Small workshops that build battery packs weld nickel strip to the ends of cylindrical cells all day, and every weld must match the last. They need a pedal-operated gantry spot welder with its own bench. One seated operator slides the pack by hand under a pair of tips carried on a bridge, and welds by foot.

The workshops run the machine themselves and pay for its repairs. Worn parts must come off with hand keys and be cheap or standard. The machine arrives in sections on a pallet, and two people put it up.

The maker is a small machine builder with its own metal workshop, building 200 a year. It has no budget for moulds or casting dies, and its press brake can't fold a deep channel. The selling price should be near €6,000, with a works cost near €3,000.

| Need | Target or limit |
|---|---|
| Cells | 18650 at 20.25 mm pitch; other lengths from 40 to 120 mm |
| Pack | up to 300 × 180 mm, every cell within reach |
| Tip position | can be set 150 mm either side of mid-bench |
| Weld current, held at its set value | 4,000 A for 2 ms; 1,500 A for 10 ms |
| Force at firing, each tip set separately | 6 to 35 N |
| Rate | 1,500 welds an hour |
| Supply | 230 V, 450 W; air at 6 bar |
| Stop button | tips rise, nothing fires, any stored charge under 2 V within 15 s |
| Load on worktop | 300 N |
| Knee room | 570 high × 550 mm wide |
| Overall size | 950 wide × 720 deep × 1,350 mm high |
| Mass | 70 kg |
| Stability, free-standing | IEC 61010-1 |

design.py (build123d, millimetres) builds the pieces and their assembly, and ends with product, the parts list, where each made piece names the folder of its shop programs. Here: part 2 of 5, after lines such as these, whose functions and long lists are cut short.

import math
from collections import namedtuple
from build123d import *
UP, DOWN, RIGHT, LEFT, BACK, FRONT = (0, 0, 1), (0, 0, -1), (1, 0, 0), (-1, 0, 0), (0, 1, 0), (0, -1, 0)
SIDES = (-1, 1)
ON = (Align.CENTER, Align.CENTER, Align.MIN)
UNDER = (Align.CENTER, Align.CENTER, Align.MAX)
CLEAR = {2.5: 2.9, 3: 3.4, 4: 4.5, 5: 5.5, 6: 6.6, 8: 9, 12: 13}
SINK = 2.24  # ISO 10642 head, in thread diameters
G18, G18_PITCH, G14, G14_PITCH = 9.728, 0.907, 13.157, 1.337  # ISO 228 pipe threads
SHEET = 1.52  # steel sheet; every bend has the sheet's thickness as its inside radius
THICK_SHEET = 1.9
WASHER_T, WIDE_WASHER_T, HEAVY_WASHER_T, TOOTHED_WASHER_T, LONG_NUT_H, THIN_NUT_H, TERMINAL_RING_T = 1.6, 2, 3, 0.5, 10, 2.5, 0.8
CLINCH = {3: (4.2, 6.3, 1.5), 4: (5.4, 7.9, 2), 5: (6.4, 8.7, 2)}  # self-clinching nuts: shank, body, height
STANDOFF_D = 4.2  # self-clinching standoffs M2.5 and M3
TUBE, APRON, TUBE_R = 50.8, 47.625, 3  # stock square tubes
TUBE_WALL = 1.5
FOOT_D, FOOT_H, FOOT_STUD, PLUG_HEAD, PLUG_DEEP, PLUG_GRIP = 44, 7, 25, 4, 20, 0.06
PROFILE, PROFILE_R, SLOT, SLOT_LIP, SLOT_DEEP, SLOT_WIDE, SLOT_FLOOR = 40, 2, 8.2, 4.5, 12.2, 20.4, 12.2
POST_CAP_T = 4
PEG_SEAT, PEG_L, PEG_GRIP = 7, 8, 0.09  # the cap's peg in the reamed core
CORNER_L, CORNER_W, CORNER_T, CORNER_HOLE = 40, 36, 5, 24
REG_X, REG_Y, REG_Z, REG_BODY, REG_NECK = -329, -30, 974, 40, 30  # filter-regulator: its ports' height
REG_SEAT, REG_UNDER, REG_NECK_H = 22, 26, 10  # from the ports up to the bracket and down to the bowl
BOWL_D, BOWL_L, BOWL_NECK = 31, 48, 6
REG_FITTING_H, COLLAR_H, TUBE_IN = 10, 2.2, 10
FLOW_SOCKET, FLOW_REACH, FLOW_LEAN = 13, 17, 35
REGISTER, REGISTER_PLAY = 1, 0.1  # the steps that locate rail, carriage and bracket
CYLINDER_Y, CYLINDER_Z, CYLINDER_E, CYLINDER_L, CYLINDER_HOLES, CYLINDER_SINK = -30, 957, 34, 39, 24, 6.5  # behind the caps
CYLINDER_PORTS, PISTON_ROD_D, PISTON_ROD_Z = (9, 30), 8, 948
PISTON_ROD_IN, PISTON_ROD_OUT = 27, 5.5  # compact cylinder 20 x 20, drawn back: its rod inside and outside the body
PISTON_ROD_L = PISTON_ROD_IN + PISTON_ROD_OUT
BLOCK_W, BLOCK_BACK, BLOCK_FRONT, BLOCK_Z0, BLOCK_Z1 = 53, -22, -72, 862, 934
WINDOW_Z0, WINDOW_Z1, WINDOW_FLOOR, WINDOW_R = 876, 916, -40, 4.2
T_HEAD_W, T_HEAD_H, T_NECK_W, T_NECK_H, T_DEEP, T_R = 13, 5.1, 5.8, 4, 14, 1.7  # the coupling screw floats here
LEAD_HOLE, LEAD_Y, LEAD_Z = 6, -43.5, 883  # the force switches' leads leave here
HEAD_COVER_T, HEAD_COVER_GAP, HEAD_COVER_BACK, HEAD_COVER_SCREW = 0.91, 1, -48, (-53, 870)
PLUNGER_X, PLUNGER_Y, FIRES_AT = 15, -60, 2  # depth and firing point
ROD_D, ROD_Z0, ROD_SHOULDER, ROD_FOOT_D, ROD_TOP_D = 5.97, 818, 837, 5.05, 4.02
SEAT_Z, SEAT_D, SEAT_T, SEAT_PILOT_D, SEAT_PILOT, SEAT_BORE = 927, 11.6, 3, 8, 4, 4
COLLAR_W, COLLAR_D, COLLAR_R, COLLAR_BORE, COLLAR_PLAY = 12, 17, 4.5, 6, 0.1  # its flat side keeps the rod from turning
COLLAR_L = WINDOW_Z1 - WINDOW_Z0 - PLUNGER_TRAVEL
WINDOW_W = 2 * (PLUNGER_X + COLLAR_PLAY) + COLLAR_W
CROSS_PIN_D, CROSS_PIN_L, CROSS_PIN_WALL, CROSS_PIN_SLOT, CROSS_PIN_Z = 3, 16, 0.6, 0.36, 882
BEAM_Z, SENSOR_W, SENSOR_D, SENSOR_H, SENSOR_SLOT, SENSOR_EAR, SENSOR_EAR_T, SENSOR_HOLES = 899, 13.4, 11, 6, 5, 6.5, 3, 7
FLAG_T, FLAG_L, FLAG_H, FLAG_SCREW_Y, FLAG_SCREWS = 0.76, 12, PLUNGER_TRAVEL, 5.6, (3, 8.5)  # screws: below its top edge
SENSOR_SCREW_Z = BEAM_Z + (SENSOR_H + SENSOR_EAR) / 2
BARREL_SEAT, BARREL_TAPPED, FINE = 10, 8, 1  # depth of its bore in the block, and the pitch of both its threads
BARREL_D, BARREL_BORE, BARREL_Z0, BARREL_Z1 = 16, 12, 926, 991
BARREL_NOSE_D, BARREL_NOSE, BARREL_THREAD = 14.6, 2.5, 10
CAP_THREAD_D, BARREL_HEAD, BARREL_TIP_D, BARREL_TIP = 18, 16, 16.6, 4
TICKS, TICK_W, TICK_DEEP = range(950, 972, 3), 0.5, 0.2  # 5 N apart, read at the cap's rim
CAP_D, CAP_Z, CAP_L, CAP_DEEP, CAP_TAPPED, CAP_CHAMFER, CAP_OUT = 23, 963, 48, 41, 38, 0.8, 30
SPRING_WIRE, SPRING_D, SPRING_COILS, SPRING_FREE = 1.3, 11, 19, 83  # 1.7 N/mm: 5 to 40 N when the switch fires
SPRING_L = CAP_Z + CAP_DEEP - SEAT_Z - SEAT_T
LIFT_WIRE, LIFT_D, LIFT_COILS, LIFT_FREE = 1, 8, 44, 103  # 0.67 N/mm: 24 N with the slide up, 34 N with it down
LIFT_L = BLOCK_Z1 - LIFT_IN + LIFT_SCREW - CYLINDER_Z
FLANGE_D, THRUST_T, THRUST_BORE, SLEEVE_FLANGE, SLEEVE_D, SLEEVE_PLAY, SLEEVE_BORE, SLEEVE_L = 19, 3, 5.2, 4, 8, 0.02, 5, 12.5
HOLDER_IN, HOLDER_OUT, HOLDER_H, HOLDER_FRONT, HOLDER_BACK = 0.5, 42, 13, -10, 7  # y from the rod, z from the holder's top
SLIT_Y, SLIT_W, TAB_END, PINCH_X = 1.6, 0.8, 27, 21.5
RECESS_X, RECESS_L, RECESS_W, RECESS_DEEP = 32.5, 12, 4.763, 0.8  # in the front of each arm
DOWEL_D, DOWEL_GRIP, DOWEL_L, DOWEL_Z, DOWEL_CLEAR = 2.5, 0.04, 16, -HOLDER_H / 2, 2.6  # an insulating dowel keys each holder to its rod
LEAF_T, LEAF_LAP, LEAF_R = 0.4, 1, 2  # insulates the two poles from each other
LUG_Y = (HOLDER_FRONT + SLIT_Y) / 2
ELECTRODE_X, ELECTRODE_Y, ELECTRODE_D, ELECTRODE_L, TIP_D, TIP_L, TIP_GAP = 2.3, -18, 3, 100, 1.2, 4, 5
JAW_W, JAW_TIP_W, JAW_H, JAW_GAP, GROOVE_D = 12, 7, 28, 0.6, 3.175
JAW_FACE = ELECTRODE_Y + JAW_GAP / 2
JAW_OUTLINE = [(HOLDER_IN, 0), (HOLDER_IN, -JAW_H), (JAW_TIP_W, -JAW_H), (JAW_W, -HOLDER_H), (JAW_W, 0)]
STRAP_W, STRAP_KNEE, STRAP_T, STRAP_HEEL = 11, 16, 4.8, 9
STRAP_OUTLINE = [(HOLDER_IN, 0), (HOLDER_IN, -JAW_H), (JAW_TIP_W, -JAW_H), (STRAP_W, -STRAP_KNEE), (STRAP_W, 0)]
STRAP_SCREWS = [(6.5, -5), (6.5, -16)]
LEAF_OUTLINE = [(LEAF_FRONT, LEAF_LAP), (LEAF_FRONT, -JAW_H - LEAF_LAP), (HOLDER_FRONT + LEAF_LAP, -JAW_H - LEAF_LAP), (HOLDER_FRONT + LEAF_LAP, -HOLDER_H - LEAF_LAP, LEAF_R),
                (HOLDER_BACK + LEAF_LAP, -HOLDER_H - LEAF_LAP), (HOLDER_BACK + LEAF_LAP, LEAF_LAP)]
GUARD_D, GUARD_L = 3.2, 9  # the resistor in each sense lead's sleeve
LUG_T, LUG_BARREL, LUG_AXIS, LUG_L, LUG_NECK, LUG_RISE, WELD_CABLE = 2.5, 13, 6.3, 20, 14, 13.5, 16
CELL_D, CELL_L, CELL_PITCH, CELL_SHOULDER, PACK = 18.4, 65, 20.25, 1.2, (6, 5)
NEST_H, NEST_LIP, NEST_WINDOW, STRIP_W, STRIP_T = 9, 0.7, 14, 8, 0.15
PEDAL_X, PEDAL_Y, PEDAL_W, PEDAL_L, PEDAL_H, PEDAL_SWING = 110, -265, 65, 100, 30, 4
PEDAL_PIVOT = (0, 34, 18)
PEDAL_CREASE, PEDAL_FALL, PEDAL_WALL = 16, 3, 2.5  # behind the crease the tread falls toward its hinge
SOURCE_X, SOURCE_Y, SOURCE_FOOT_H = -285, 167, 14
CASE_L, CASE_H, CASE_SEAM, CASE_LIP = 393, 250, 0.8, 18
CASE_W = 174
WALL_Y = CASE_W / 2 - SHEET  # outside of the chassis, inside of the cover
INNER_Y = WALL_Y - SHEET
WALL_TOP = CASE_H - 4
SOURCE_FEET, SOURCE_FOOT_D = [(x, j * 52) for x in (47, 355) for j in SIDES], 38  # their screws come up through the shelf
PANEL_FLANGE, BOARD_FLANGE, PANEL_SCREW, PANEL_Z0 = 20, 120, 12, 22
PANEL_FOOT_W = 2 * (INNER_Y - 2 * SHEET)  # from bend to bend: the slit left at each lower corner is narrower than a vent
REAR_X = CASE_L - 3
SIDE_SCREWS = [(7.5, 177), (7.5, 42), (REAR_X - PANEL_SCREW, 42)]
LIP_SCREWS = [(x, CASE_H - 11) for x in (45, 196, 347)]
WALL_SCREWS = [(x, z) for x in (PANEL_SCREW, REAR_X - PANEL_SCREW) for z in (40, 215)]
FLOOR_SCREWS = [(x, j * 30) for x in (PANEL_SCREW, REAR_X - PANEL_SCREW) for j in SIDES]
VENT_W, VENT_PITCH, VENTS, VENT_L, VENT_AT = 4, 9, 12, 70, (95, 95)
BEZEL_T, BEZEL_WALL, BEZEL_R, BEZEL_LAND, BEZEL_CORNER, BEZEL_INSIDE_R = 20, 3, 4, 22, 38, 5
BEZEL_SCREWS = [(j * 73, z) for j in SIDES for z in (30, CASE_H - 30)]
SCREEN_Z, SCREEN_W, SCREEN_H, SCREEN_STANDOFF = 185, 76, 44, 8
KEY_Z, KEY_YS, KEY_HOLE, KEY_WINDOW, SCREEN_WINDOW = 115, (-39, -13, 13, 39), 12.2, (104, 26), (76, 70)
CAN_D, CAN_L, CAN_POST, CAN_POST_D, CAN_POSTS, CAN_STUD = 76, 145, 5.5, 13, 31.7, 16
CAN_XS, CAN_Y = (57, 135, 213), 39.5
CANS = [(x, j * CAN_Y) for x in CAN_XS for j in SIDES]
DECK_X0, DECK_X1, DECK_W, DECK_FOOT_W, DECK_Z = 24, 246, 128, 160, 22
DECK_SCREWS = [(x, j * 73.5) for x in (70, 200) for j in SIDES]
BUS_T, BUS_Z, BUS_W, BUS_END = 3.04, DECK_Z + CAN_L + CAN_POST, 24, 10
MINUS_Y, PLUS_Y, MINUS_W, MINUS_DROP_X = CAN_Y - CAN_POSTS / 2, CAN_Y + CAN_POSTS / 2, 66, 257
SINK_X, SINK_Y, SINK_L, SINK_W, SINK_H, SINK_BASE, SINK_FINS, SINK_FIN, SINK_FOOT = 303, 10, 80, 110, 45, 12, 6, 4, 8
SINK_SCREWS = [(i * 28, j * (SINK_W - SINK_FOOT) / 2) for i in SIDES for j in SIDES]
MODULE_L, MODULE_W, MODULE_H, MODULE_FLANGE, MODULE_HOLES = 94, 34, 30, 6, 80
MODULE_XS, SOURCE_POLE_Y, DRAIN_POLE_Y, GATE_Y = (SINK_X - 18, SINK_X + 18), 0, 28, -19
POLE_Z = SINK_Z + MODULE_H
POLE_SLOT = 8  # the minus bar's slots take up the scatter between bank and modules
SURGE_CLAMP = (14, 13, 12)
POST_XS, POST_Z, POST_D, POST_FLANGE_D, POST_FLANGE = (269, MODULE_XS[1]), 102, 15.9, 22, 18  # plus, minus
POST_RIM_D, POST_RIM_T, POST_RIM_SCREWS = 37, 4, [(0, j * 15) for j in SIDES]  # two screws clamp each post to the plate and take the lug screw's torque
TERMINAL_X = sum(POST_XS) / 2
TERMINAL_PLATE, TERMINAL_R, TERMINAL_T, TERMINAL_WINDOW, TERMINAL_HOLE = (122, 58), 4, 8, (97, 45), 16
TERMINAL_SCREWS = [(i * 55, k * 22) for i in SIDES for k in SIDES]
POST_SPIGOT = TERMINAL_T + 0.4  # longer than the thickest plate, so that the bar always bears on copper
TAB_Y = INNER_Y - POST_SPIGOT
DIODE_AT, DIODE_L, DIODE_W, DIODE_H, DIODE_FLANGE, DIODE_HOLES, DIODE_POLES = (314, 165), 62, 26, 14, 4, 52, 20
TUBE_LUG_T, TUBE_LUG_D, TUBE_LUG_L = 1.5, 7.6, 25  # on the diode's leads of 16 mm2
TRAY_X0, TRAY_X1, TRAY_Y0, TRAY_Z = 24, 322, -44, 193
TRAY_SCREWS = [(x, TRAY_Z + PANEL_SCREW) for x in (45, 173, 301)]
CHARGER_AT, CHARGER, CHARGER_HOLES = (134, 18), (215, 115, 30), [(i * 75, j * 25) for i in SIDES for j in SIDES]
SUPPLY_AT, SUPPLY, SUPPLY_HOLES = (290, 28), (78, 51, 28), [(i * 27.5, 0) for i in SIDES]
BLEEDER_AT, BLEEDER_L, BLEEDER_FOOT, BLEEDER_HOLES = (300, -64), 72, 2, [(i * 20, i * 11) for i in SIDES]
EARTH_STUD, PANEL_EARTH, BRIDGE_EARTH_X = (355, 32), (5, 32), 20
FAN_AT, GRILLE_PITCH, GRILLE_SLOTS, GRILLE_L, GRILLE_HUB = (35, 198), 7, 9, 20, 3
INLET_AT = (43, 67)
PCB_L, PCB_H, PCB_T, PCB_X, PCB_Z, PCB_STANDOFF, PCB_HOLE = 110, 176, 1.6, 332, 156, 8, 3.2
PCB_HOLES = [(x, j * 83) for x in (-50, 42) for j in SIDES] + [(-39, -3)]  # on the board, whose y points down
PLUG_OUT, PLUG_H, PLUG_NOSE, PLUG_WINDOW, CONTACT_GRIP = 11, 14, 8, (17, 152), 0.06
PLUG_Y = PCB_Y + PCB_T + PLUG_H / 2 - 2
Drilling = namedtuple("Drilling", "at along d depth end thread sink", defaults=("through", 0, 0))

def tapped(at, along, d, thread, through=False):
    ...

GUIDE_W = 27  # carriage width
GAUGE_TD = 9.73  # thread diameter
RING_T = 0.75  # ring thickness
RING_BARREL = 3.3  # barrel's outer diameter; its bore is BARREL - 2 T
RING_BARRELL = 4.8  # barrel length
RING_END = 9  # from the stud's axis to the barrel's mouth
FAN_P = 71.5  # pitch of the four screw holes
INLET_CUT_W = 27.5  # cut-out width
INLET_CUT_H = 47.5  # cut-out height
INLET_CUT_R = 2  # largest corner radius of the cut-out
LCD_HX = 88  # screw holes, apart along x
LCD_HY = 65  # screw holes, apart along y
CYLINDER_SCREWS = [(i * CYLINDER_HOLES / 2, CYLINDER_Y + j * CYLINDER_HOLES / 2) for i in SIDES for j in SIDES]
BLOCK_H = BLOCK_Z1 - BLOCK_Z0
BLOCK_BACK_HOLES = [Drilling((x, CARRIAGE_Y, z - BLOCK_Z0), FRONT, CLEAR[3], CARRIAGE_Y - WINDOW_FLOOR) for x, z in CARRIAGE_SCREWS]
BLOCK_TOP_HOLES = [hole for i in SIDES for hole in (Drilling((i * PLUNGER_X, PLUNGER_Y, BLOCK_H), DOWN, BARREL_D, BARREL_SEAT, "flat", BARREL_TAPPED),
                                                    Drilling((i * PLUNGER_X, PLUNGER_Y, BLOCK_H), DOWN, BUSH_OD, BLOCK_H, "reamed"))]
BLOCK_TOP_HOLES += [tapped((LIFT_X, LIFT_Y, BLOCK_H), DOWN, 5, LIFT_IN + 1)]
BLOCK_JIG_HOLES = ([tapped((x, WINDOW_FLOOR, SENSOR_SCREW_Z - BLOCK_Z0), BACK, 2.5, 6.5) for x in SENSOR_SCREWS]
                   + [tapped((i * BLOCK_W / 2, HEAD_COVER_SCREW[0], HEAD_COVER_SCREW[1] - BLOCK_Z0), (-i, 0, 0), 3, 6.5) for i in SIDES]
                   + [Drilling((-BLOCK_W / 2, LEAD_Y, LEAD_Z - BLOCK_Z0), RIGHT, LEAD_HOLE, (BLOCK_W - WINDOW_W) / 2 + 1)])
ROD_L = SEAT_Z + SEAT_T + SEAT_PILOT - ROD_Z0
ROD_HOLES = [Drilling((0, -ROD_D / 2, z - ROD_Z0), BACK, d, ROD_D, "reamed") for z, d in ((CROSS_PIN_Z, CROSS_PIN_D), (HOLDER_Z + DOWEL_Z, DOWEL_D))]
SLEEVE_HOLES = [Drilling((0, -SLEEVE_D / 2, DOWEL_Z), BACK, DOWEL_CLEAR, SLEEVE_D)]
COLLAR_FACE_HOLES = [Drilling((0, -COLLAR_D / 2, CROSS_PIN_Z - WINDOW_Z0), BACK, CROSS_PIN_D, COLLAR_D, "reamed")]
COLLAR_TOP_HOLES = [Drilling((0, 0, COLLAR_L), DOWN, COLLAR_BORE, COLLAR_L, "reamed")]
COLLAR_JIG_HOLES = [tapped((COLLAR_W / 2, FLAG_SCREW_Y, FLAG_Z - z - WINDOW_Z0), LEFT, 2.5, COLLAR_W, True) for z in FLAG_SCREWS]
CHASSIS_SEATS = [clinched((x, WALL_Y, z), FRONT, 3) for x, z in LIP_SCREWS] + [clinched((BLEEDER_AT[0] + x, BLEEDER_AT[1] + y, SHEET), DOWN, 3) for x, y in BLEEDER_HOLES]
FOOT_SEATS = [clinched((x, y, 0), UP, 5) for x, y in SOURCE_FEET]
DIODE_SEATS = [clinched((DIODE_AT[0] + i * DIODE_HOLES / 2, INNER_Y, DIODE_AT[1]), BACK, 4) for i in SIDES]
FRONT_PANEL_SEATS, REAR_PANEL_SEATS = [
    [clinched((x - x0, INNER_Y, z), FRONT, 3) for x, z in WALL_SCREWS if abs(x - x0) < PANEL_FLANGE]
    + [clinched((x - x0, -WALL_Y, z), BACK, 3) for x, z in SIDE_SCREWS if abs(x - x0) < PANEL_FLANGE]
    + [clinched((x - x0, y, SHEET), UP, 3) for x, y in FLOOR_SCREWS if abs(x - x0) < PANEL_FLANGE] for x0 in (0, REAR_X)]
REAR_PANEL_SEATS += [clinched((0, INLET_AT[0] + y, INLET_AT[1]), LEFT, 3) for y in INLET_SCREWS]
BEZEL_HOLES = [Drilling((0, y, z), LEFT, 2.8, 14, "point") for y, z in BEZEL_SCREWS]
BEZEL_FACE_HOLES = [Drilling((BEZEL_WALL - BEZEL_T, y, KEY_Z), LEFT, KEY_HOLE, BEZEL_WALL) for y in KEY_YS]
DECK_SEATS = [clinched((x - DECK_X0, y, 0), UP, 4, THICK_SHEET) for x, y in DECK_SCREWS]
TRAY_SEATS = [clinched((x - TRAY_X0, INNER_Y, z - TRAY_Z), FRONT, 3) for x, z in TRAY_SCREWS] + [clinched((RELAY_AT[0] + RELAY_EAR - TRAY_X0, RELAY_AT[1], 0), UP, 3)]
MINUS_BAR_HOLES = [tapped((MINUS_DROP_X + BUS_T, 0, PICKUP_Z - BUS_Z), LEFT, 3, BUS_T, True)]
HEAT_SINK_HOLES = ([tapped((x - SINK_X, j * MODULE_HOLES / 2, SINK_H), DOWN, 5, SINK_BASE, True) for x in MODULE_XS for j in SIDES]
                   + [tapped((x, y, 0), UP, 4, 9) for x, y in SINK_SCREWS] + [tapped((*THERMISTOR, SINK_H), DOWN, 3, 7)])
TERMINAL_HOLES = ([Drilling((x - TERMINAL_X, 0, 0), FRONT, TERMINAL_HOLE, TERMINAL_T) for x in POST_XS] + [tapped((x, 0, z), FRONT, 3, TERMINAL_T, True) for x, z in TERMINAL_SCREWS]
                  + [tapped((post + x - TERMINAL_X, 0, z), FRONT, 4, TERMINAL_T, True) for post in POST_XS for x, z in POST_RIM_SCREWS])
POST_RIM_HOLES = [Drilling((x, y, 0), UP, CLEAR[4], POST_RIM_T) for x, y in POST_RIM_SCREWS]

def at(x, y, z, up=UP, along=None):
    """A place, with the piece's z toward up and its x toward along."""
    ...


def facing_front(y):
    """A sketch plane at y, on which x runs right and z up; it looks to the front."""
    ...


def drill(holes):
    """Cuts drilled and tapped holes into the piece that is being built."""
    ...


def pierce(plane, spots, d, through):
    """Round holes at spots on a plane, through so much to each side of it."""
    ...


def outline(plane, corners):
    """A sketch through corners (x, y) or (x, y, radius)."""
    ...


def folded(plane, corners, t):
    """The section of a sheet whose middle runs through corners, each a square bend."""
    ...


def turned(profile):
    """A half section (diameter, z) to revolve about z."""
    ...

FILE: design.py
def make_spring_block():
    with BuildPart() as block:
        with Locations((0, BLOCK_BACK, 0)):
            Box(BLOCK_W, BLOCK_BACK - BLOCK_FRONT, BLOCK_H, align=(Align.CENTER, Align.MAX, Align.MIN))
            Box(GUIDE_W + REGISTER_PLAY, REGISTER, BLOCK_H, align=(Align.CENTER, Align.MAX, Align.MIN), mode=Mode.SUBTRACT)
        with BuildSketch(facing_front(WINDOW_FLOOR)):  # room for collars and switches
            with Locations((0, (WINDOW_Z0 + WINDOW_Z1) / 2 - BLOCK_Z0)):
                RectangleRounded(WINDOW_W, WINDOW_Z1 - WINDOW_Z0, WINDOW_R)
        extrude(amount=WINDOW_FLOOR - BLOCK_FRONT, mode=Mode.SUBTRACT)
        with BuildSketch(facing_front(BLOCK_BACK)):  # T-slot for the coupling screw
            with Locations((0, BLOCK_H - T_NECK_H - T_HEAD_H / 2)):
                RectangleRounded(T_HEAD_W, T_HEAD_H, T_R)
            with Locations((0, BLOCK_H - T_NECK_H / 2)):
                Rectangle(T_NECK_W, T_NECK_H)
        extrude(amount=T_DEEP, mode=Mode.SUBTRACT)
        drill(BLOCK_BACK_HOLES + BLOCK_TOP_HOLES + BLOCK_JIG_HOLES)
    return block.part


def make_head_cover():
    t = HEAD_COVER_T
    side, front = (BLOCK_W + t) / 2, BLOCK_FRONT - HEAD_COVER_GAP - t / 2
    with BuildPart() as cover:
        extrude(folded(Plane.XY, [(-side, HEAD_COVER_BACK), (-side, front), (side, front), (side, HEAD_COVER_BACK)], t), amount=BLOCK_H, dir=UP)
        pierce(Plane.YZ, [(HEAD_COVER_SCREW[0], HEAD_COVER_SCREW[1] - BLOCK_Z0)], CLEAR[3], BLOCK_W)
    return cover.part


def make_plunger_rod():
    shoulder, seat = ROD_SHOULDER - ROD_Z0, SEAT_Z - ROD_Z0
    with BuildPart() as rod:
        revolve(turned([(0, 0), (ROD_FOOT_D - 1, 0), (ROD_FOOT_D, 0.5), (ROD_FOOT_D, shoulder), (ROD_D, shoulder), (ROD_D, seat),
                        (ROD_TOP_D, seat), (ROD_TOP_D, ROD_L - 0.5), (ROD_TOP_D - 1, ROD_L), (0, ROD_L)]), Axis.Z)
        drill(ROD_HOLES)
    return rod.part


def make_spring_seat():
    with BuildPart() as seat:
        Cylinder(SEAT_D / 2, SEAT_T, align=ON)
        Cylinder(SEAT_PILOT_D / 2, SEAT_T + SEAT_PILOT, align=ON)
        chamfer(seat.edges().group_by(Axis.Z)[-1], 0.5)
        Hole(SEAT_BORE / 2)
    return seat.part


def make_collar():
    with BuildPart() as collar:
        with BuildSketch(Plane.XZ):
            RectangleRounded(COLLAR_W, COLLAR_L, COLLAR_R, align=(Align.CENTER, Align.MIN))
        extrude(amount=COLLAR_D / 2, both=True)
        drill(COLLAR_FACE_HOLES + COLLAR_TOP_HOLES + COLLAR_JIG_HOLES)
    return collar.part


def make_flag():
    with BuildPart() as flag:
        with BuildSketch(Plane.YZ):
            with Locations((-3, 0)):
                Rectangle(FLAG_L, FLAG_H, align=(Align.MIN, Align.MAX))
            with Locations(*[(0, -z) for z in FLAG_SCREWS]):
                Circle(CLEAR[2.5] / 2, mode=Mode.SUBTRACT)
        extrude(amount=FLAG_T / 2, both=True)
    return flag.part


def make_force_spring():
    with BuildPart() as spring:
        Cylinder(SPRING_D / 2, SPRING_L, align=ON)
        Hole(SPRING_D / 2 - SPRING_WIRE)
    return spring.part


def make_lift_spring():
    with BuildPart() as spring:
        Cylinder(LIFT_D / 2, LIFT_L, align=ON)
        Hole(LIFT_D / 2 - LIFT_WIRE)
    return spring.part


BARREL_L = BARREL_Z1 - BARREL_Z0
BARREL_PROFILE = [(BARREL_BORE, 0), (BARREL_NOSE_D, 0), (BARREL_NOSE_D, BARREL_NOSE), (BARREL_D, BARREL_NOSE + 0.7), (BARREL_D, BARREL_L - BARREL_HEAD - 1), (CAP_THREAD_D, BARREL_L - BARREL_HEAD),
                  (CAP_THREAD_D, BARREL_L - BARREL_TIP - 0.7), (BARREL_TIP_D, BARREL_L - BARREL_TIP), (BARREL_TIP_D, BARREL_L), (BARREL_BORE, BARREL_L)]


def make_barrel():
    with BuildPart() as barrel:
        revolve(turned(BARREL_PROFILE), Axis.Z)
        with BuildSketch(Plane.XZ):  # the force scale
            with Locations(*[(BARREL_D / 2, z - BARREL_Z0) for z in TICKS]):
                Rectangle(2 * TICK_DEEP, TICK_W)
        revolve(axis=Axis.Z, mode=Mode.SUBTRACT)
    return barrel.part


def make_force_cap():
    with BuildPart() as cap:
        Cylinder(CAP_D / 2, CAP_L, align=ON)
        chamfer(cap.edges().filter_by(GeomType.CIRCLE), CAP_CHAMFER)
        Cylinder((CAP_THREAD_D - FINE) / 2, CAP_DEEP, align=ON, mode=Mode.SUBTRACT)
        Cylinder(CAP_THREAD_D / 2, CAP_TAPPED, align=ON, mode=Mode.SUBTRACT)
    return cap.part


def make_thrust_washer():
    with BuildPart() as washer:
        Cylinder(FLANGE_D / 2, THRUST_T, align=ON)
        Hole(THRUST_BORE / 2)
    return washer.part


def make_insulating_sleeve():
    with BuildPart() as sleeve:
        Cylinder((SLEEVE_D - SLEEVE_PLAY) / 2, SLEEVE_L, align=UNDER)
        chamfer(sleeve.edges().group_by(Axis.Z)[0], 0.5)
        Cylinder(FLANGE_D / 2, SLEEVE_FLANGE, align=ON)
        Hole(SLEEVE_BORE / 2)
        drill(SLEEVE_HOLES)
    return sleeve.part


def holder_holes(side):
    """Seen from the back, from the front, and in the jig."""
    pinch = (side * PINCH_X, HOLDER_BACK, -HOLDER_H / 2)
    return ([tapped(pinch, FRONT, 3, HOLDER_BACK - SLIT_Y - SLIT_W, True)],
            [Drilling((pinch[0], HOLDER_FRONT, pinch[2]), BACK, CLEAR[3], SLIT_Y - HOLDER_FRONT)] + [tapped((side * x, JAW_FACE, z), BACK, 3, 7.7, z < -HOLDER_H) for x, z in STRAP_SCREWS],
            [Drilling((side * PLUNGER_X, HOLDER_FRONT, DOWEL_Z), BACK, DOWEL_D, HOLDER_BACK - HOLDER_FRONT, "reamed"),
             Drilling((side * PLUNGER_X, 0, 0), DOWN, SLEEVE_D, HOLDER_H, "reamed"), tapped((side * HOLDER_OUT, LUG_Y, -HOLDER_H / 2), (-side, 0, 0), 6, 10)])


def make_right_holder():
    with BuildPart() as holder:
        extrude(outline(Plane.XY, [(HOLDER_IN, HOLDER_FRONT), (HOLDER_OUT, HOLDER_FRONT), (HOLDER_OUT, SLIT_Y), (PLUNGER_X, SLIT_Y), (PLUNGER_X, SLIT_Y + SLIT_W),
                                   (TAB_END, SLIT_Y + SLIT_W), (TAB_END, HOLDER_BACK), (HOLDER_IN, HOLDER_BACK)]), amount=HOLDER_H, dir=DOWN)
        extrude(outline(facing_front(HOLDER_FRONT), JAW_OUTLINE), amount=HOLDER_FRONT - JAW_FACE, dir=FRONT)
        pierce(Plane.XY, [(ELECTRODE_X, ELECTRODE_Y - (GROOVE_D - ELECTRODE_D) / 2)], GROOVE_D, JAW_H)
        with BuildSketch(facing_front(HOLDER_FRONT)):
            with Locations((RECESS_X, -HOLDER_H / 2)):
                SlotOverall(RECESS_L, RECESS_W)
        extrude(amount=-RECESS_DEEP, mode=Mode.SUBTRACT)
        drill(sum(holder_holes(1), []))
    return holder.part


def make_left_holder():
    with BuildPart() as holder:
        add(make_right_holder())
        mirror(about=Plane.YZ, mode=Mode.REPLACE)
    return holder.part


def make_right_tip_clamp():
    with BuildPart() as strap:
        extrude(outline(facing_front(JAW_FACE), STRAP_OUTLINE), amount=STRAP_T, dir=FRONT)
        with Locations((STRAP_HEEL, JAW_FACE, 0)):  # it bears on its heel and on the electrode only
            Box(STRAP_HEEL, JAW_GAP, JAW_H, align=Align.MAX, mode=Mode.SUBTRACT)
        pierce(Plane.XY, [(ELECTRODE_X, ELECTRODE_Y + (GROOVE_D - ELECTRODE_D) / 2)], GROOVE_D, JAW_H)
        pierce(facing_front(JAW_FACE), STRAP_SCREWS, CLEAR[3], STRAP_T)
    return strap.part


def make_left_tip_clamp():
    with BuildPart() as strap:
        add(make_right_tip_clamp())
        mirror(about=Plane.YZ, mode=Mode.REPLACE)
    return strap.part


def make_pole_leaf():  # covers the inner faces of the left holder and its tip clamp
    with BuildPart() as leaf:
        extrude(outline(Plane.YZ, LEAF_OUTLINE), amount=LEAF_T, dir=RIGHT)
    return leaf.part


def make_electrode():
    with BuildPart() as electrode:
        revolve(turned([(0, 0), (TIP_D, 0), (ELECTRODE_D, TIP_L), (ELECTRODE_D, ELECTRODE_L), (0, ELECTRODE_L)]), Axis.Z)
    return electrode.part


# The power source
def make_chassis():  # floor and far wall are one sheet and the cover is the rest, as the brake can't fold a U so deep
    middle = WALL_Y - SHEET / 2
    with BuildPart() as chassis:
        extrude(folded(Plane.YZ, [(-middle, CASE_LIP), (-middle, SHEET / 2), (middle, SHEET / 2), (middle, WALL_TOP)], SHEET), amount=CASE_L, dir=RIGHT)
        floor, wall = Plane.XY, facing_front(WALL_Y)
        pierce(floor, FLOOR_SCREWS, CLEAR[3], SHEET)
        pierce(floor, DECK_SCREWS + [(SINK_X + x, SINK_Y + y) for x, y in SINK_SCREWS], CLEAR[4], SHEET)
        pierce(wall, WALL_SCREWS + TRAY_SCREWS + [(TERMINAL_X + x, POST_Z + z) for x, z in TERMINAL_SCREWS], CLEAR[3], SHEET)
        pierce(wall, [EARTH_STUD], CLEAR[4], SHEET)
        with BuildSketch(wall):
            with Locations((TERMINAL_X, POST_Z)):
                RectangleRounded(*TERMINAL_WINDOW, 4)
            with Locations(VENT_AT):
                with GridLocations(VENT_PITCH, 0, VENTS, 1):
                    SlotOverall(VENT_L, VENT_W, rotation=90)
        extrude(amount=SHEET, mode=Mode.SUBTRACT)
        drill(CHASSIS_SEATS + FOOT_SEATS + DIODE_SEATS)
    return chassis.part


def make_case_cover():
    side, top = (CASE_W - SHEET) / 2, CASE_H - SHEET / 2
    with BuildPart() as cover:
        extrude(folded(Plane.YZ.offset(CASE_SEAM), [(-side, 0), (-side, top), (side, top), (side, CASE_H - CASE_LIP)], SHEET), amount=CASE_L - CASE_SEAM, dir=RIGHT)
        pierce(facing_front(-side), SIDE_SCREWS, CLEAR[3], SHEET)
        pierce(facing_front(side), LIP_SCREWS, CLEAR[3], SHEET)
    return cover.part


def end_panel(way, near_flange):
    """A panel across the case at x = 0, with a flange toward way on both sides and on the floor."""
    face, near, far, top = way * SHEET / 2, SHEET / 2 - WALL_Y, INNER_Y - SHEET / 2, CASE_H - 2 * SHEET
    with BuildPart() as panel:
        extrude(folded(Plane.XY.offset(PANEL_Z0), [(way * near_flange, near), (face, near), (face, far), (way * PANEL_FLANGE, far)], SHEET), amount=top - PANEL_Z0, dir=UP)
        extrude(folded(Plane.XZ, [(way * PANEL_FLANGE, 1.5 * SHEET), (face, 1.5 * SHEET), (face, PANEL_Z0)], SHEET), amount=PANEL_FOOT_W / 2, both=True)
    return panel.part


def make_front_panel():
    with BuildPart() as panel:
        add(end_panel(1, PANEL_FLANGE))
        pierce(Plane.YZ, BEZEL_SCREWS, 3.9, SHEET)
        pierce(Plane.YZ, [(i * LCD_HX / 2, SCREEN_Z + k * LCD_HY / 2) for i in SIDES for k in SIDES], STANDOFF_D, SHEET)
        with BuildSketch(Plane.YZ):
            with Locations((0, KEY_Z)):
                RectangleRounded(*KEY_WINDOW, 4)
            with Locations((0, SCREEN_Z)):
                RectangleRounded(*SCREEN_WINDOW, 4)
        extrude(amount=SHEET, mode=Mode.SUBTRACT)
        drill(FRONT_PANEL_SEATS)
    return panel.part


def make_rear_panel():
    with BuildPart() as panel:
        add(end_panel(-1, BOARD_FLANGE))
        pierce(Plane.YZ, [(FAN_AT[0] + j * FAN_P / 2, FAN_AT[1] + k * FAN_P / 2) for j in SIDES for k in SIDES], 5.2, SHEET)
        pierce(facing_front(-WALL_Y), [(PCB_X + x - REAR_X, PCB_Z - y) for x, y in PCB_HOLES], STANDOFF_D, SHEET)
        with BuildSketch(Plane.YZ):
            with Locations(INLET_AT):
                RectangleRounded(INLET_CUT_W, INLET_CUT_H, INLET_CUT_R)
            with Locations((PLUG_Y, PCB_Z)):
                RectangleRounded(*PLUG_WINDOW, 1)
            with Locations(FAN_AT):  # grille, shut over the fan's hub
                columns = range(-(GRILLE_SLOTS // 2), GRILLE_SLOTS // 2 + 1)
                with Locations(*[(j * GRILLE_PITCH, k * (GRILLE_L + 2)) for j in columns for k in (-1, 0, 1) if k or abs(j) >= GRILLE_HUB]):
                    SlotOverall(GRILLE_L, VENT_W, rotation=90)
        extrude(amount=-SHEET, mode=Mode.SUBTRACT)
        pierce(Plane.YZ, [PANEL_EARTH], CLEAR[4], SHEET)
        drill(REAR_PANEL_SEATS)
    return panel.part


BEZEL_ROOM = [(j * y, CASE_H / 2 + k * z, BEZEL_INSIDE_R) for j, k, way in ((1, -1, 1), (1, 1, -1), (-1, 1, 1), (-1, -1, -1))
              for y, z in [(CASE_W / 2 - BEZEL_LAND, CASE_H / 2 - BEZEL_WALL), (CASE_W / 2 - BEZEL_LAND, CASE_H / 2 - BEZEL_CORNER), (CASE_W / 2 - BEZEL_WALL, CASE_H / 2 - BEZEL_CORNER)][::way]]

def make_bezel():
    with BuildPart() as bezel:
        with BuildSketch(Plane.YZ):
            RectangleRounded(CASE_W, CASE_H, BEZEL_R, align=(Align.CENTER, Align.MIN))
        extrude(amount=-BEZEL_T)
        extrude(outline(Plane.YZ, BEZEL_ROOM), amount=BEZEL_T - BEZEL_WALL, dir=LEFT, mode=Mode.SUBTRACT)
        with BuildSketch(Plane.YZ):
            with Locations((0, SCREEN_Z)):
                RectangleRounded(SCREEN_W, SCREEN_H, BEZEL_INSIDE_R)
        extrude(amount=-BEZEL_T, mode=Mode.SUBTRACT)
        drill(BEZEL_HOLES + BEZEL_FACE_HOLES)
    return bezel.part


def make_capacitor_deck():
    t = THICK_SHEET
    side, top = (DECK_W - t) / 2, DECK_Z - SHEET - t / 2
    with BuildPart() as deck:
        extrude(folded(Plane.YZ, [(-DECK_FOOT_W / 2, t / 2), (-side, t / 2), (-side, top), (side, top), (side, t / 2), (DECK_FOOT_W / 2, t / 2)], t), amount=DECK_X1 - DECK_X0, dir=RIGHT)
        pierce(Plane.XY.offset(top), [(x - DECK_X0, y) for x, y in CANS], CLEAR[12], t)
        drill(DECK_SEATS)
    return deck.part


def make_supply_tray():
    wall = INNER_Y - SHEET / 2
    with BuildPart() as tray:
        extrude(folded(Plane.YZ, [(TRAY_Y0, SHEET / 2), (wall, SHEET / 2), (wall, PANEL_FLANGE)], SHEET), amount=TRAY_X1 - TRAY_X0, dir=RIGHT)
        pierce(Plane.XY, [(CHARGER_AT[0] + x - TRAY_X0, CHARGER_AT[1] + y) for x, y in CHARGER_HOLES], CLEAR[4], SHEET)
        pierce(Plane.XY, [(SUPPLY_AT[0] + y - TRAY_X0, SUPPLY_AT[1] + x) for x, y in SUPPLY_HOLES], CLEAR[3], SHEET)
        drill(TRAY_SEATS)
    return tray.part


def make_plus_bar():
    x0, x1, last = CAN_XS[0] - 2 * BUS_END - BUS_W + 6, POST_XS[0] + BUS_W / 2, CAN_XS[-1] + BUS_END
    inner, outer, tab = PLUS_Y - BUS_W / 2, PLUS_Y + BUS_W / 2, TAB_Y - BUS_T / 2
    with BuildPart() as bar:
        extrude(outline(Plane.XY, [(x0, -outer, 4), (last, -outer, 4), (last, -inner, 4), (x0 + BUS_W, -inner, 4), (x0 + BUS_W, inner, 4), (x1, inner, 4), (x1, outer), (x0, outer, 4)]), amount=BUS_T, dir=UP)
        extrude(folded(Plane.YZ.offset(x1), [(outer, BUS_T / 2), (tab, BUS_T / 2), (tab, POST_Z - BUS_W / 2 - BUS_Z)], BUS_T), amount=BUS_W, dir=LEFT)
        pierce(Plane.XY, [(x, j * PLUS_Y) for x in CAN_XS for j in SIDES], CLEAR[5], BUS_T)
        pierce(facing_front(tab), [(POST_XS[0], POST_Z - BUS_Z)], CLEAR[8], BUS_T)
    return bar.part


def make_minus_bar():
    x0, x1, drop, low = CAN_XS[0] - BUS_END, CAN_XS[-1] + BUS_END, MINUS_DROP_X + BUS_T / 2, POLE_Z - BUS_Z + BUS_T / 2
    with BuildPart() as bar:
        extrude(folded(Plane.XZ, [(x1, BUS_T / 2), (drop, BUS_T / 2), (drop, low), (MODULE_XS[1] + BUS_END, low)], BUS_T), amount=BUS_W / 2, both=True)
        with BuildSketch():
            with Locations(((x0 + x1) / 2, 0)):
                RectangleRounded(x1 - x0, MINUS_W, 4)
        extrude(amount=BUS_T)
        pierce(Plane.XY, [(x, j * MINUS_Y) for x in CAN_XS for j in SIDES], CLEAR[5], BUS_T)
        with BuildSketch(Plane.XY.offset(low)):
            with Locations(*[(x, SOURCE_POLE_Y) for x in MODULE_XS]):
                SlotOverall(POLE_SLOT, CLEAR[5])
        extrude(amount=BUS_T, both=True, mode=Mode.SUBTRACT)
        drill(MINUS_BAR_HOLES)
    return bar.part


def make_output_bar():
    tab = TAB_Y - BUS_T / 2
    x0, y0, y1 = MODULE_XS[0] - BUS_END - POST_XS[1], DRAIN_POLE_Y - BUS_W / 2, DRAIN_POLE_Y + BUS_W / 2
    with BuildPart() as bar:
        extrude(outline(Plane.XY, [(x0, y0, 4), (BUS_W / 2, y0, 4), (BUS_W / 2, y1), (x0, y1, 4)]), amount=BUS_T, dir=UP)
        extrude(folded(Plane.YZ, [(y1, BUS_T / 2), (tab, BUS_T / 2), (tab, POST_Z + BUS_W / 2 - POLE_Z)], BUS_T), amount=BUS_W / 2, both=True)
        pierce(Plane.XY, [(x - POST_XS[1], DRAIN_POLE_Y) for x in MODULE_XS], CLEAR[5], BUS_T)
        pierce(facing_front(tab), [(0, POST_Z - POLE_Z)], CLEAR[8], BUS_T)
    return bar.part


def make_terminal_plate():
    with BuildPart() as plate:
        with BuildSketch(Plane.XZ):
            RectangleRounded(*TERMINAL_PLATE, TERMINAL_R)
        extrude(amount=TERMINAL_T)
        drill(TERMINAL_HOLES)
    return plate.part


def make_output_post():
    with BuildPart() as post:
        Cylinder(POST_FLANGE_D / 2, POST_FLANGE, align=ON)
        chamfer(post.edges().group_by(Axis.Z)[-1], 0.5)
        Cylinder(POST_RIM_D / 2, POST_RIM_T, align=ON)
        Cylinder(POST_D / 2, POST_SPIGOT, align=UNDER)
        chamfer(post.edges().group_by(Axis.Z)[0], 0.5)
        Hole(8 / 2)
        drill(POST_RIM_HOLES)
    return post.part


SINK_GAP = (SINK_W - 2 * SINK_FOOT - SINK_FINS * SINK_FIN) / (SINK_FINS + 1)
SINK_OUTLINE = ([(SINK_W / 2, 0), (SINK_W / 2, SINK_H), (-SINK_W / 2, SINK_H), (-SINK_W / 2, 0)]
                + [(SINK_FOOT - SINK_W / 2 + k * (SINK_GAP + SINK_FIN) + y, z) for k in range(SINK_FINS + 1) for y, z in ((0, 0), (0, SINK_H - SINK_BASE), (SINK_GAP, SINK_H - SINK_BASE), (SINK_GAP, 0))])


def make_heat_sink():
    with BuildPart() as sink:
        extrude(outline(Plane.YZ, SINK_OUTLINE), amount=SINK_L / 2, both=True)
        drill(HEAT_SINK_HOLES)
    return sink.part


def make_control_board():
    with BuildPart() as board:
        Box(PCB_L, PCB_H, PCB_T, align=ON)
        pierce(Plane.XY, PCB_HOLES, PCB_HOLE, PCB_T)
    return board.part


# Standard fasteners: a screw's head bears on z = 0 and its shank points down
SOCKET_HEAD = {2.5: (4.5, 2), 3: (5.5, 2.5), 4: (7, 3), 5: (8.5, 4), 6: (10, 5), 8: (13, 6)}  # head, key
BUTTON_HEAD = {3: (5.7, 2), 4: (7.6, 2.5), 5: (9.5, 3), 6: (10.5, 4), 8: (14, 5)}


def shank(d, length):
    """Adds a screw's shank, with its chamfered tip."""
    revolve(turned([(0, 0), (0, -length), (0.8 * d, -length), (d, 0.1 * d - length), (d, 0)]), Axis.Z)


def socket(z, key, deep):
    """Sinks a hexagon socket from z."""
    with BuildSketch(Plane.XY.offset(z)) as hexagon:
        RegularPolygon(key / 2, 6, major_radius=False)
    extrude(hexagon.sketch, amount=-deep, mode=Mode.SUBTRACT)


def make_socket_screw(d, length):  # ISO 4762
    head, key = SOCKET_HEAD[d]
    with BuildPart() as screw:
        Cylinder(head / 2, d, align=ON)
        chamfer(screw.edges().group_by(Axis.Z)[-1], 0.09 * d)
        shank(d, length)
        socket(d, key, 0.55 * d)
    return screw.part


def make_button_screw(d, length):  # ISO 7380
    head, key = BUTTON_HEAD[d]
    with BuildPart() as screw:
        revolve(outline(Plane.XZ, [(0, 0), (head / 2, 0), (head / 2, 0.1 * d), (0.36 * head, 0.55 * d, 0.4 * d), (0, 0.55 * d)]), Axis.Z)
        shank(d, length)
        socket(0.55 * d, key, 0.33 * d)
    return screw.part


def make_countersunk_screw(d, length):  # ISO 10642
    with BuildPart() as screw:
        Cone(d / 2, SINK * d / 2, (SINK - 1) * d / 2, align=UNDER)
        shank(d, length)
        socket(0, BUTTON_HEAD[d][1], 0.42 * d)
    return screw.part


def make_set_screw(d, length):  # ISO 4026
    with BuildPart() as screw:
        shank(d, length)
        socket(0, d / 2, 0.5 * d)
    return screw.part


def make_tapping_screw(d, length):
    with BuildPart() as screw:
        Cylinder(0.945 * d, 0.83 * d, align=ON)
        fillet(screw.edges().group_by(Axis.Z)[-1], 0.35 * d)
        revolve(turned([(0, 0), (0, -length), (0.2 * d, -length), (d, 0.8 * d - length), (d, 0)]), Axis.Z)
        with Locations((0, 0, 0.83 * d)):
            Box(d, 0.2 * d, d, mode=Mode.SUBTRACT)
            Box(0.2 * d, d, d, mode=Mode.SUBTRACT)
    return screw.part


def make_nut(d, flats, high):
    with BuildPart() as nut:
        with BuildSketch():
            RegularPolygon(flats / 2, 6, major_radius=False)
            Circle(d / 2, mode=Mode.SUBTRACT)
        extrude(amount=high)
    return nut.part


def make_ring(bore, outside, high):  # washers and standoffs
    with BuildPart() as ring:
        Cylinder(outside / 2, high, align=ON)
        Hole(bore / 2)
    return ring.part


def make_cross_pin():  # ISO 8752, as fitted
    with BuildPart() as pin:
        Cylinder(CROSS_PIN_D / 2, CROSS_PIN_L, align=UNDER)
        chamfer(pin.edges().filter_by(GeomType.CIRCLE), CROSS_PIN_WALL, CROSS_PIN_WALL / 2)
        Hole(CROSS_PIN_D / 2 - CROSS_PIN_WALL)
        Box(CROSS_PIN_SLOT, CROSS_PIN_D, CROSS_PIN_L, align=(Align.CENTER, Align.MAX, Align.MAX), mode=Mode.SUBTRACT)
    return pin.part


def make_holder_dowel():
    with BuildPart() as dowel:
        Cylinder((DOWEL_D + DOWEL_GRIP) / 2, DOWEL_L)
        chamfer(dowel.edges().filter_by(GeomType.CIRCLE), 0.3)
    return dowel.part


def make_clinch_nut(d):
    shank, body, high = CLINCH[d]
    with BuildPart() as nut:
        Cylinder(body / 2, high, align=ON)
        Cylinder(shank / 2, 0.9, align=UNDER)
        Hole(d / 2)
    return nut.part


# Bought units, to their outside sizes
def make_tube_cap():
    with BuildPart() as plug:
        with BuildSketch():
            RectangleRounded(TUBE + 1, TUBE + 1, TUBE_R + 1)
        extrude(amount=-PLUG_HEAD)
        with BuildSketch():
            RectangleRounded(TUBE - 2 * TUBE_WALL + PLUG_GRIP, TUBE - 2 * TUBE_WALL + PLUG_GRIP, TUBE_R - TUBE_WALL)
        extrude(amount=PLUG_DEEP)
        chamfer(plug.edges().group_by(Axis.Z)[-1], 1)
    return plug.part


def make_leg_plug():
    with BuildPart() as plug:
        add(make_tube_cap())
        Hole(10 / 2)
    return plug.part


def make_levelling_foot():
    with BuildPart() as foot:
        Cylinder(FOOT_D / 2, FOOT_H, align=ON)
        fillet(foot.edges().filter_by(GeomType.CIRCLE), 2)
        Cylinder(10 / 2, FOOT_H + FOOT_STUD, align=ON)
    return foot.part


def make_corner_bracket():
    with BuildPart() as bracket:
        extrude(outline(Plane.XZ, [(0, 0), (CORNER_L, 0), (CORNER_L, CORNER_T + 1), (CORNER_T + 1, CORNER_L), (0, CORNER_L)]), amount=CORNER_W / 2, both=True)
        with Locations((CORNER_T, 0, CORNER_T)):
            Box(CORNER_L, CORNER_W - 6, CORNER_L, align=(Align.MIN, Align.CENTER, Align.MIN), mode=Mode.SUBTRACT)
        pierce(Plane.XY, [(CORNER_HOLE, 0)], CLEAR[6], CORNER_T)
        pierce(Plane.YZ, [(0, CORNER_HOLE)], CLEAR[6], CORNER_T)
    return bracket.part


def make_post_cap():
    with BuildPart() as cap:
        with BuildSketch():
            RectangleRounded(PROFILE, PROFILE, PROFILE_R)
        extrude(amount=POST_CAP_T)
        chamfer(cap.edges().group_by(Axis.Z)[-1], 0.8)
        Cylinder((PEG_SEAT + PEG_GRIP) / 2, PEG_L, align=UNDER)
        chamfer(cap.edges().group_by(Axis.Z)[0], 0.5)
        with PolarLocations(PROFILE / 2 - SLOT_LIP / 2, 4):
            Box(SLOT_LIP - 1, SLOT - 0.4, 6, align=UNDER)
    return cap.part


def make_regulator_body():
    with BuildPart() as body:
        with BuildSketch(Plane.XY.offset(-18)):
            RectangleRounded(REG_BODY, REG_BODY, 7)
        extrude(amount=32)
        revolve(turned([(0, -REG_UNDER), (REG_BODY - 4, -REG_UNDER), (REG_BODY - 4, REG_SEAT), (REG_NECK, REG_SEAT), (REG_NECK, REG_SEAT + REG_NECK_H), (0, REG_SEAT + REG_NECK_H)]), Axis.Z)
        drill([Drilling((i * REG_BODY / 2, 0, 0), (-i, 0, 0), G14, 11) for i in SIDES] + [Drilling((0, -REG_BODY / 2, 0), BACK, GAUGE_TD, 12)])
        pierce(Plane.YZ, [(0, 0)], 4, REG_BODY / 2)
        drill([Drilling((0, -REG_BODY / 2, 0), BACK, 3, REG_BODY / 2), Drilling((0, 0, -REG_UNDER), UP, BOWL_D, BOWL_NECK), Drilling((0, 0, -REG_UNDER), UP, 6, BOWL_NECK + 6)])
    return body.part


def make_regulator_knob():
    with BuildPart() as knob:
        revolve(outline(Plane.XZ, [(0, 0), (14.5, 0), (13.5, 28, 3), (0, 28)]), Axis.Z)
        with Locations((0, 0, 4)):
            with PolarLocations(15, 12):
                Cylinder(1.8, 24, align=ON, mode=Mode.SUBTRACT)
    return knob.part


def make_regulator_nut():
    with BuildPart() as nut:
        Cylinder(18, 7, align=ON)
        with PolarLocations(19.2, 12):
            Cylinder(2, 7, align=ON, mode=Mode.SUBTRACT)
        Hole(REG_NECK / 2)
    return nut.part


def make_filter_bowl():
    with BuildPart() as bowl:
        revolve(outline(Plane.XZ, [(3, -BOWL_L), (14.5, -BOWL_L, 9), (BOWL_D / 2, 0), (BOWL_D / 2, BOWL_NECK), (13.5, BOWL_NECK), (12.5, 2 - BOWL_L, 7), (3, 2 - BOWL_L)]), Axis.Z)
    return bowl.part


def make_filter_element():
    with BuildPart() as element:
        revolve(turned([(0, -16), (20, -16), (20, -14), (14, -14), (14, BOWL_NECK), (6, BOWL_NECK), (6, BOWL_NECK + 5), (0, BOWL_NECK + 5)]), Axis.Z)
    return element.part


def make_filter_drain():
    with BuildPart() as drain:
        revolve(turned([(0, 4), (0, -17), (4, -17), (4, -9), (9, -9), (9, 0), (6, 0), (6, 4)]), Axis.Z)
    return drain.part


def make_release_collar(tube):  # its barb keeps it in the fitting
    with BuildPart() as collar:
        revolve(turned([(tube, COLLAR_H), (tube, -4), (tube + 2.6, -4), (tube + 2.6, -3), (tube + 1.6, -3), (tube + 1.6, 0), (tube + 5, 0), (tube + 5, COLLAR_H)]), Axis.Z)
    return collar.part


def make_fitting(thread, flats, high, tube):  # straight push-in fitting
    with BuildPart() as fitting:
        with BuildSketch():
            RegularPolygon(flats / 2, 6, major_radius=False)
        extrude(amount=5)
        Cylinder(tube / 2 + 2.9, high, align=ON)
        Cylinder(thread / 2, 6, align=UNDER)
        drill([Drilling((0, 0, high), DOWN, tube, TUBE_IN - COLLAR_H), Drilling((0, 0, high), DOWN, tube - 1, high + 6)])
        add(Pos(Z=high) * make_release_collar(tube), mode=Mode.SUBTRACT)
    return fitting.part


def make_elbow(tube, high, reach):  # swivelling push-in elbow G1/8
    with BuildPart() as elbow:
        with BuildSketch():
            RegularPolygon(6.5, 6, major_radius=False)
        extrude(amount=5)
        Cylinder(G18 / 2, 6, align=UNDER)
        Cylinder(5.5, high + tube / 2 + 3, align=ON)
        with Locations(at(0, 0, high, RIGHT)):
            Cylinder(tube / 2 + 2.4, reach, align=ON)
        drill([Drilling((reach, 0, high), LEFT, tube, TUBE_IN), Drilling((reach, 0, high), LEFT, tube - 1.5, reach), Drilling((0, 0, -6), UP, 5, high + 6 + tube / 2)])
    return elbow.part


def make_silencer():
    with BuildPart() as silencer:
        with BuildSketch():
            RegularPolygon(6, 6, major_radius=False)
        extrude(amount=4)
        Cylinder(5, 6.5, align=ON)
        Cylinder(G18 / 2, 5, align=UNDER)
    return silencer.part


def make_flow_needle():
    with BuildPart() as needle:
        revolve(turned([(0, -4), (5, -4), (5, 0), (8, 0), (8, 5), (5, 5), (5, 19), (8, 19), (8, 22), (3, 22), (3, 28), (7, 28), (7, 33), (0, 33)]), Axis.Z)
    return needle.part


def make_flow_body():
    with BuildPart() as body:
        with Locations((0, 0, 5)):
            Cylinder(5, 14, align=ON)
        with Locations(at(0, 0, FLOW_SOCKET, RIGHT)):
            Cylinder(4.6, FLOW_REACH, align=ON)
        drill([Drilling((FLOW_REACH, 0, FLOW_SOCKET), LEFT, 4, TUBE_IN - COLLAR_H), Drilling((FLOW_REACH, 0, FLOW_SOCKET), LEFT, 2.5, FLOW_REACH)])
        add(at(FLOW_REACH, 0, FLOW_SOCKET, RIGHT) * make_release_collar(4), mode=Mode.SUBTRACT)
        Hole(5 / 2)
    return body.part


def make_air_cylinder():
    corners = [(x, y - CYLINDER_Y) for x, y in CYLINDER_SCREWS]
    with BuildPart() as body:
        with BuildSketch():
            RectangleRounded(CYLINDER_E, CYLINDER_E, 3)
        extrude(amount=CYLINDER_L)
        drill([Drilling((x, y, CYLINDER_L), DOWN, d, deep) for x, y in corners for d, deep in ((4.2, CYLINDER_L), (7.4, CYLINDER_SINK))])
        drill([Drilling((0, 0, 0), UP, PISTON_ROD_D + 0.1, PISTON_ROD_IN)] + [Drilling((-CYLINDER_E / 2, 0, z), RIGHT, 5, 5.5) for z in CYLINDER_PORTS])
    return body.part


def make_piston_rod():
    with BuildPart() as rod:
        Cylinder(PISTON_ROD_D / 2, PISTON_ROD_L, align=ON)
        with GridLocations(PISTON_ROD_D + 1, 0, 2, 1):
            Box(2, PISTON_ROD_D, 5, align=ON, mode=Mode.SUBTRACT)
        Cylinder(5 / 2, 10, align=ON, mode=Mode.SUBTRACT)
    return rod.part


def make_force_switch():  # the beam crosses its slot at z = 0
    with BuildPart() as switch:
        Box(SENSOR_W, SENSOR_D, SENSOR_H, align=(Align.CENTER, Align.MAX, Align.CENTER))
        with Locations((0, 0, SENSOR_H / 2)):
            Box(SENSOR_W, SENSOR_EAR_T, SENSOR_EAR, align=(Align.CENTER, Align.MAX, Align.MIN))
        with Locations((0, -4, 0)):
            Box(SENSOR_SLOT, SENSOR_D, SENSOR_H, align=(Align.CENTER, Align.MAX, Align.CENTER), mode=Mode.SUBTRACT)
        pierce(Plane.XZ, [(i * SENSOR_HOLES / 2, SENSOR_SCREW_Z - BEAM_Z) for i in SIDES], CLEAR[2.5], SENSOR_EAR_T)
    return switch.part


def make_lead_bush():  # its flange lies on z = 0, and its barb opens behind the wall
    wall = (BLOCK_W - WINDOW_W) / 2
    with BuildPart() as bush:
        revolve(turned([(4, 1.5), (8, 1.5), (8, 0), (LEAD_HOLE, 0), (LEAD_HOLE, -wall), (LEAD_HOLE + 0.8, -wall), (LEAD_HOLE - 1, -wall - 1.5), (4, -wall - 1.5)]), Axis.Z)
    return bush.part


def make_flag_lug():  # its palm lies on z = 0, its barrel along x
    with BuildPart() as lug:
        extrude(outline(Plane.XY, [(-8, -11, 3), (8, -11, 3), (8, LUG_RISE), (-8, LUG_RISE)]), amount=LUG_T, dir=UP)
        with Locations(at(0, LUG_RISE, LUG_AXIS, RIGHT)):
            Cylinder(LUG_BARREL / 2, LUG_L)
        pierce(Plane.XY, [(0, 0)], 6.5, LUG_T)
    return lug.part


def make_straight_lug():  # its palm lies on z = 0, its barrel toward +x
    with BuildPart() as lug:
        extrude(outline(Plane.XY, [(-10, -9, 6), (18, -5), (18, 5), (-10, 9, 6)]), amount=LUG_T, dir=UP)
        with Locations(at(LUG_NECK, 0, LUG_AXIS, RIGHT)):
            Cylinder(LUG_BARREL / 2, LUG_L, align=ON)
        pierce(Plane.XY, [(0, 0)], 8.5, LUG_T)
    return lug.part


def make_ring_lug(bore):
    with BuildPart() as terminal:
        Cylinder(bore / 2 + 2.1, TERMINAL_RING_T, align=ON)
        Box(10, 3.4, TERMINAL_RING_T, align=(Align.MIN, Align.CENTER, Align.MIN))
        with Locations(at(8, 0, 2.5, RIGHT)):
            Cylinder(2.4, 10, align=ON)
        Hole(bore / 2)
    return terminal.part


def make_tube_lug(bore):  # for 16 mm2
    with BuildPart() as lug:
        Cylinder(bore / 2 + 3.5, TUBE_LUG_T, align=ON)
        Box(14, TUBE_LUG_D - 1, TUBE_LUG_T, align=(Align.MIN, Align.CENTER, Align.MIN))
        with Locations(at(TUBE_LUG_L, 0, TUBE_LUG_D / 2 + 0.1, LEFT)):
            Cylinder(TUBE_LUG_D / 2, 14, align=ON)
        Hole(bore / 2)
    return lug.part


def make_sense_resistor():
    with BuildPart() as resistor:
        with Locations(at(RING_END, 0, RING_BARREL / 2, RIGHT)):
            Cylinder(GUARD_D / 2, GUARD_L, align=ON)
            Cylinder(RING_BARREL / 2 - RING_T, RING_BARRELL - 0.5, align=UNDER)
    return resistor.part


def make_cell():  # 18650
    with BuildPart() as cell:
        Cylinder(CELL_D / 2, CELL_L - CELL_SHOULDER, align=ON)
        chamfer(cell.edges().filter_by(GeomType.CIRCLE), 0.4)
        Cylinder(3.3, CELL_L, align=ON)
    return cell.part


def make_cell_nest():
    with BuildPart() as nest:
        with BuildSketch():
            RectangleRounded(PACK[0] * CELL_PITCH, PACK[1] * CELL_PITCH, 2)
            with GridLocations(CELL_PITCH, CELL_PITCH, *PACK):
                Circle(NEST_WINDOW / 2, mode=Mode.SUBTRACT)
        extrude(amount=NEST_H)
        with Locations((0, 0, NEST_LIP)):
            with GridLocations(CELL_PITCH, CELL_PITCH, *PACK):
                Cylinder(CELL_D / 2, NEST_H, align=ON, mode=Mode.SUBTRACT)
    return nest.part


def make_nickel_strip():
    with BuildPart() as strip:
        with BuildSketch():
            with GridLocations(CELL_PITCH, 0, PACK[0], 1):
                Rectangle(STRIP_W, (PACK[1] - 0.5) * CELL_PITCH)
            with GridLocations(0, CELL_PITCH, 1, PACK[1]):
                Rectangle((PACK[0] - 0.3) * CELL_PITCH, STRIP_W - 2)
        extrude(amount=STRIP_T)
    return strip.part


def make_pedal_base():
    wide, long = PEDAL_W - 6, PEDAL_L - 9
    with BuildPart() as base:
        extrude(outline(Plane.YZ, [(-long / 2, 4), (long / 2, 4), (long / 2, 23), (PEDAL_PIVOT[1] - 8, 23), (-long / 2, 18)]), amount=wide / 2, both=True)
        with GridLocations(wide - 15, long - 15, 2, 2):
            Cylinder(6, 4, align=ON)
        with Locations(at(*PEDAL_PIVOT, RIGHT)):
            Cylinder(2, PEDAL_W)
        with Locations(at(0, long / 2, 9, BACK)):
            Cylinder(3.5, 10, align=ON)
    return base.part


def make_pedal_tread():
    def side(inset):
        y, z = PEDAL_L / 2 - inset, PEDAL_H - inset
        return outline(Plane.YZ, [(-y, 0), (y, 0), (y, z - PEDAL_FALL), (PEDAL_CREASE, z), (-y, z, 5 - inset)])

    with BuildPart() as tread:
        with BuildSketch(Plane.XY.offset(14)):
            RectangleRounded(PEDAL_W, PEDAL_L, 3)
        extrude(amount=PEDAL_H)
        extrude(side(0), amount=PEDAL_W, both=True, mode=Mode.INTERSECT)
        extrude(side(PEDAL_WALL), amount=PEDAL_W / 2 - 2, both=True, mode=Mode.SUBTRACT)
        with Locations((0, -14, PEDAL_H)):  # fine ribs for the shoe
            with GridLocations(0, 4, 1, 14):
                Box(PEDAL_W - 9, 1.5, 0.8, mode=Mode.SUBTRACT)
        pierce(Plane.YZ, [PEDAL_PIVOT[1:]], 4.2, PEDAL_W)
    return tread.part


def make_source_foot():
    with BuildPart() as foot:
        Cone(SOURCE_FOOT_D / 2 - 2, SOURCE_FOOT_D / 2, SOURCE_FOOT_H, align=UNDER)
        Hole(CLEAR[5] / 2)
    return foot.part


def make_capacitor():
    with BuildPart() as can:
        Cylinder(CAN_D / 2, CAN_L, align=ON)
        fillet(can.edges().filter_by(GeomType.CIRCLE), 2)
        Cylinder(12 / 2, CAN_STUD, align=UNDER)
        with Locations((0, 0, CAN_L)):
            with GridLocations(0, CAN_POSTS, 1, 2):
                Cylinder(CAN_POST_D / 2, CAN_POST, align=ON)
        drill([Drilling((0, j * CAN_POSTS / 2, CAN_L + CAN_POST), DOWN, 5, 9) for j in SIDES])
    return can.part


def make_mosfet_module():
    poles = [(0, y - SINK_Y) for y in (SOURCE_POLE_Y, DRAIN_POLE_Y)]
    with BuildPart() as module:
        Box(MODULE_W, MODULE_L, MODULE_FLANGE, align=ON)
        Box(MODULE_W, MODULE_HOLES - 14, MODULE_H - 4, align=ON)
        with Locations(*poles):
            Box(14, 14, MODULE_H, align=ON)
        with Locations((0, GATE_Y - SINK_Y, 0)):
            Box(10, 6, MODULE_H + 2, align=ON)  # keyed gate socket
        drill([Drilling((x, y, MODULE_H), DOWN, 5, 9) for x, y in poles] + [Drilling((0, j * MODULE_HOLES / 2, 0), UP, 6.4, MODULE_FLANGE) for j in SIDES])
    return module.part


def make_power_unit(size, holes, thread, terminals):  # enclosed supply, with its terminals at +x
    long, wide, high = size
    with BuildPart() as unit:
        Box(long, wide, high, align=ON)
        with Locations((long / 2, 0, high / 2)):
            Box(15, wide, high, align=(Align.MAX, Align.CENTER, Align.MIN), mode=Mode.SUBTRACT)
        with Locations((long / 2 - 7.5, 0, high / 2)):
            with GridLocations(0, 9.5, 1, terminals + 1):
                Box(13, 1.5, 8, align=ON)
            with GridLocations(0, 9.5, 1, terminals):
                Cylinder(3, 2.5, align=ON)
        with Locations((-10, 0, high)):
            with GridLocations(8, 0, int(long / 14), 1):
                Box(3, wide - 16, 2, mode=Mode.SUBTRACT)
        drill([Drilling((x, y, 0), UP, thread, 5.5) for x, y in holes])
    return unit.part


def make_bleed_resistor():
    with BuildPart() as resistor:
        Box(50, 15, 16, align=ON)
        Box(50, 30, BLEEDER_FOOT, align=ON)
        with Locations(at(0, 0, 7, RIGHT)):
            Cylinder(1, BLEEDER_L)
        pierce(Plane.XY, BLEEDER_HOLES, CLEAR[3], BLEEDER_FOOT)
    return resistor.part


def make_freewheel_diode():  # cathode at -x, anode at +x
    with BuildPart() as diode:
        Box(DIODE_L, DIODE_W, DIODE_FLANGE, align=ON)
        Box(DIODE_HOLES - 12, DIODE_W, DIODE_H, align=ON)
        pierce(Plane.XY, [(i * DIODE_HOLES / 2, 0) for i in SIDES], CLEAR[4], DIODE_FLANGE)
        drill([Drilling((i * DIODE_POLES / 2, 0, DIODE_H), DOWN, 6, 9) for i in SIDES])
    return diode.part


def make_surge_clamp():  # its two tabs lie on the bars, over a module's source and drain
    pitch = DRAIN_POLE_Y - SOURCE_POLE_Y
    with BuildPart() as clamp:
        Box(*SURGE_CLAMP, align=ON)
        with GridLocations(0, pitch, 1, 2):
            Box(11, pitch - SURGE_CLAMP[1] + 1, TERMINAL_RING_T, align=ON)
            Hole(5.3 / 2)
    return clamp.part
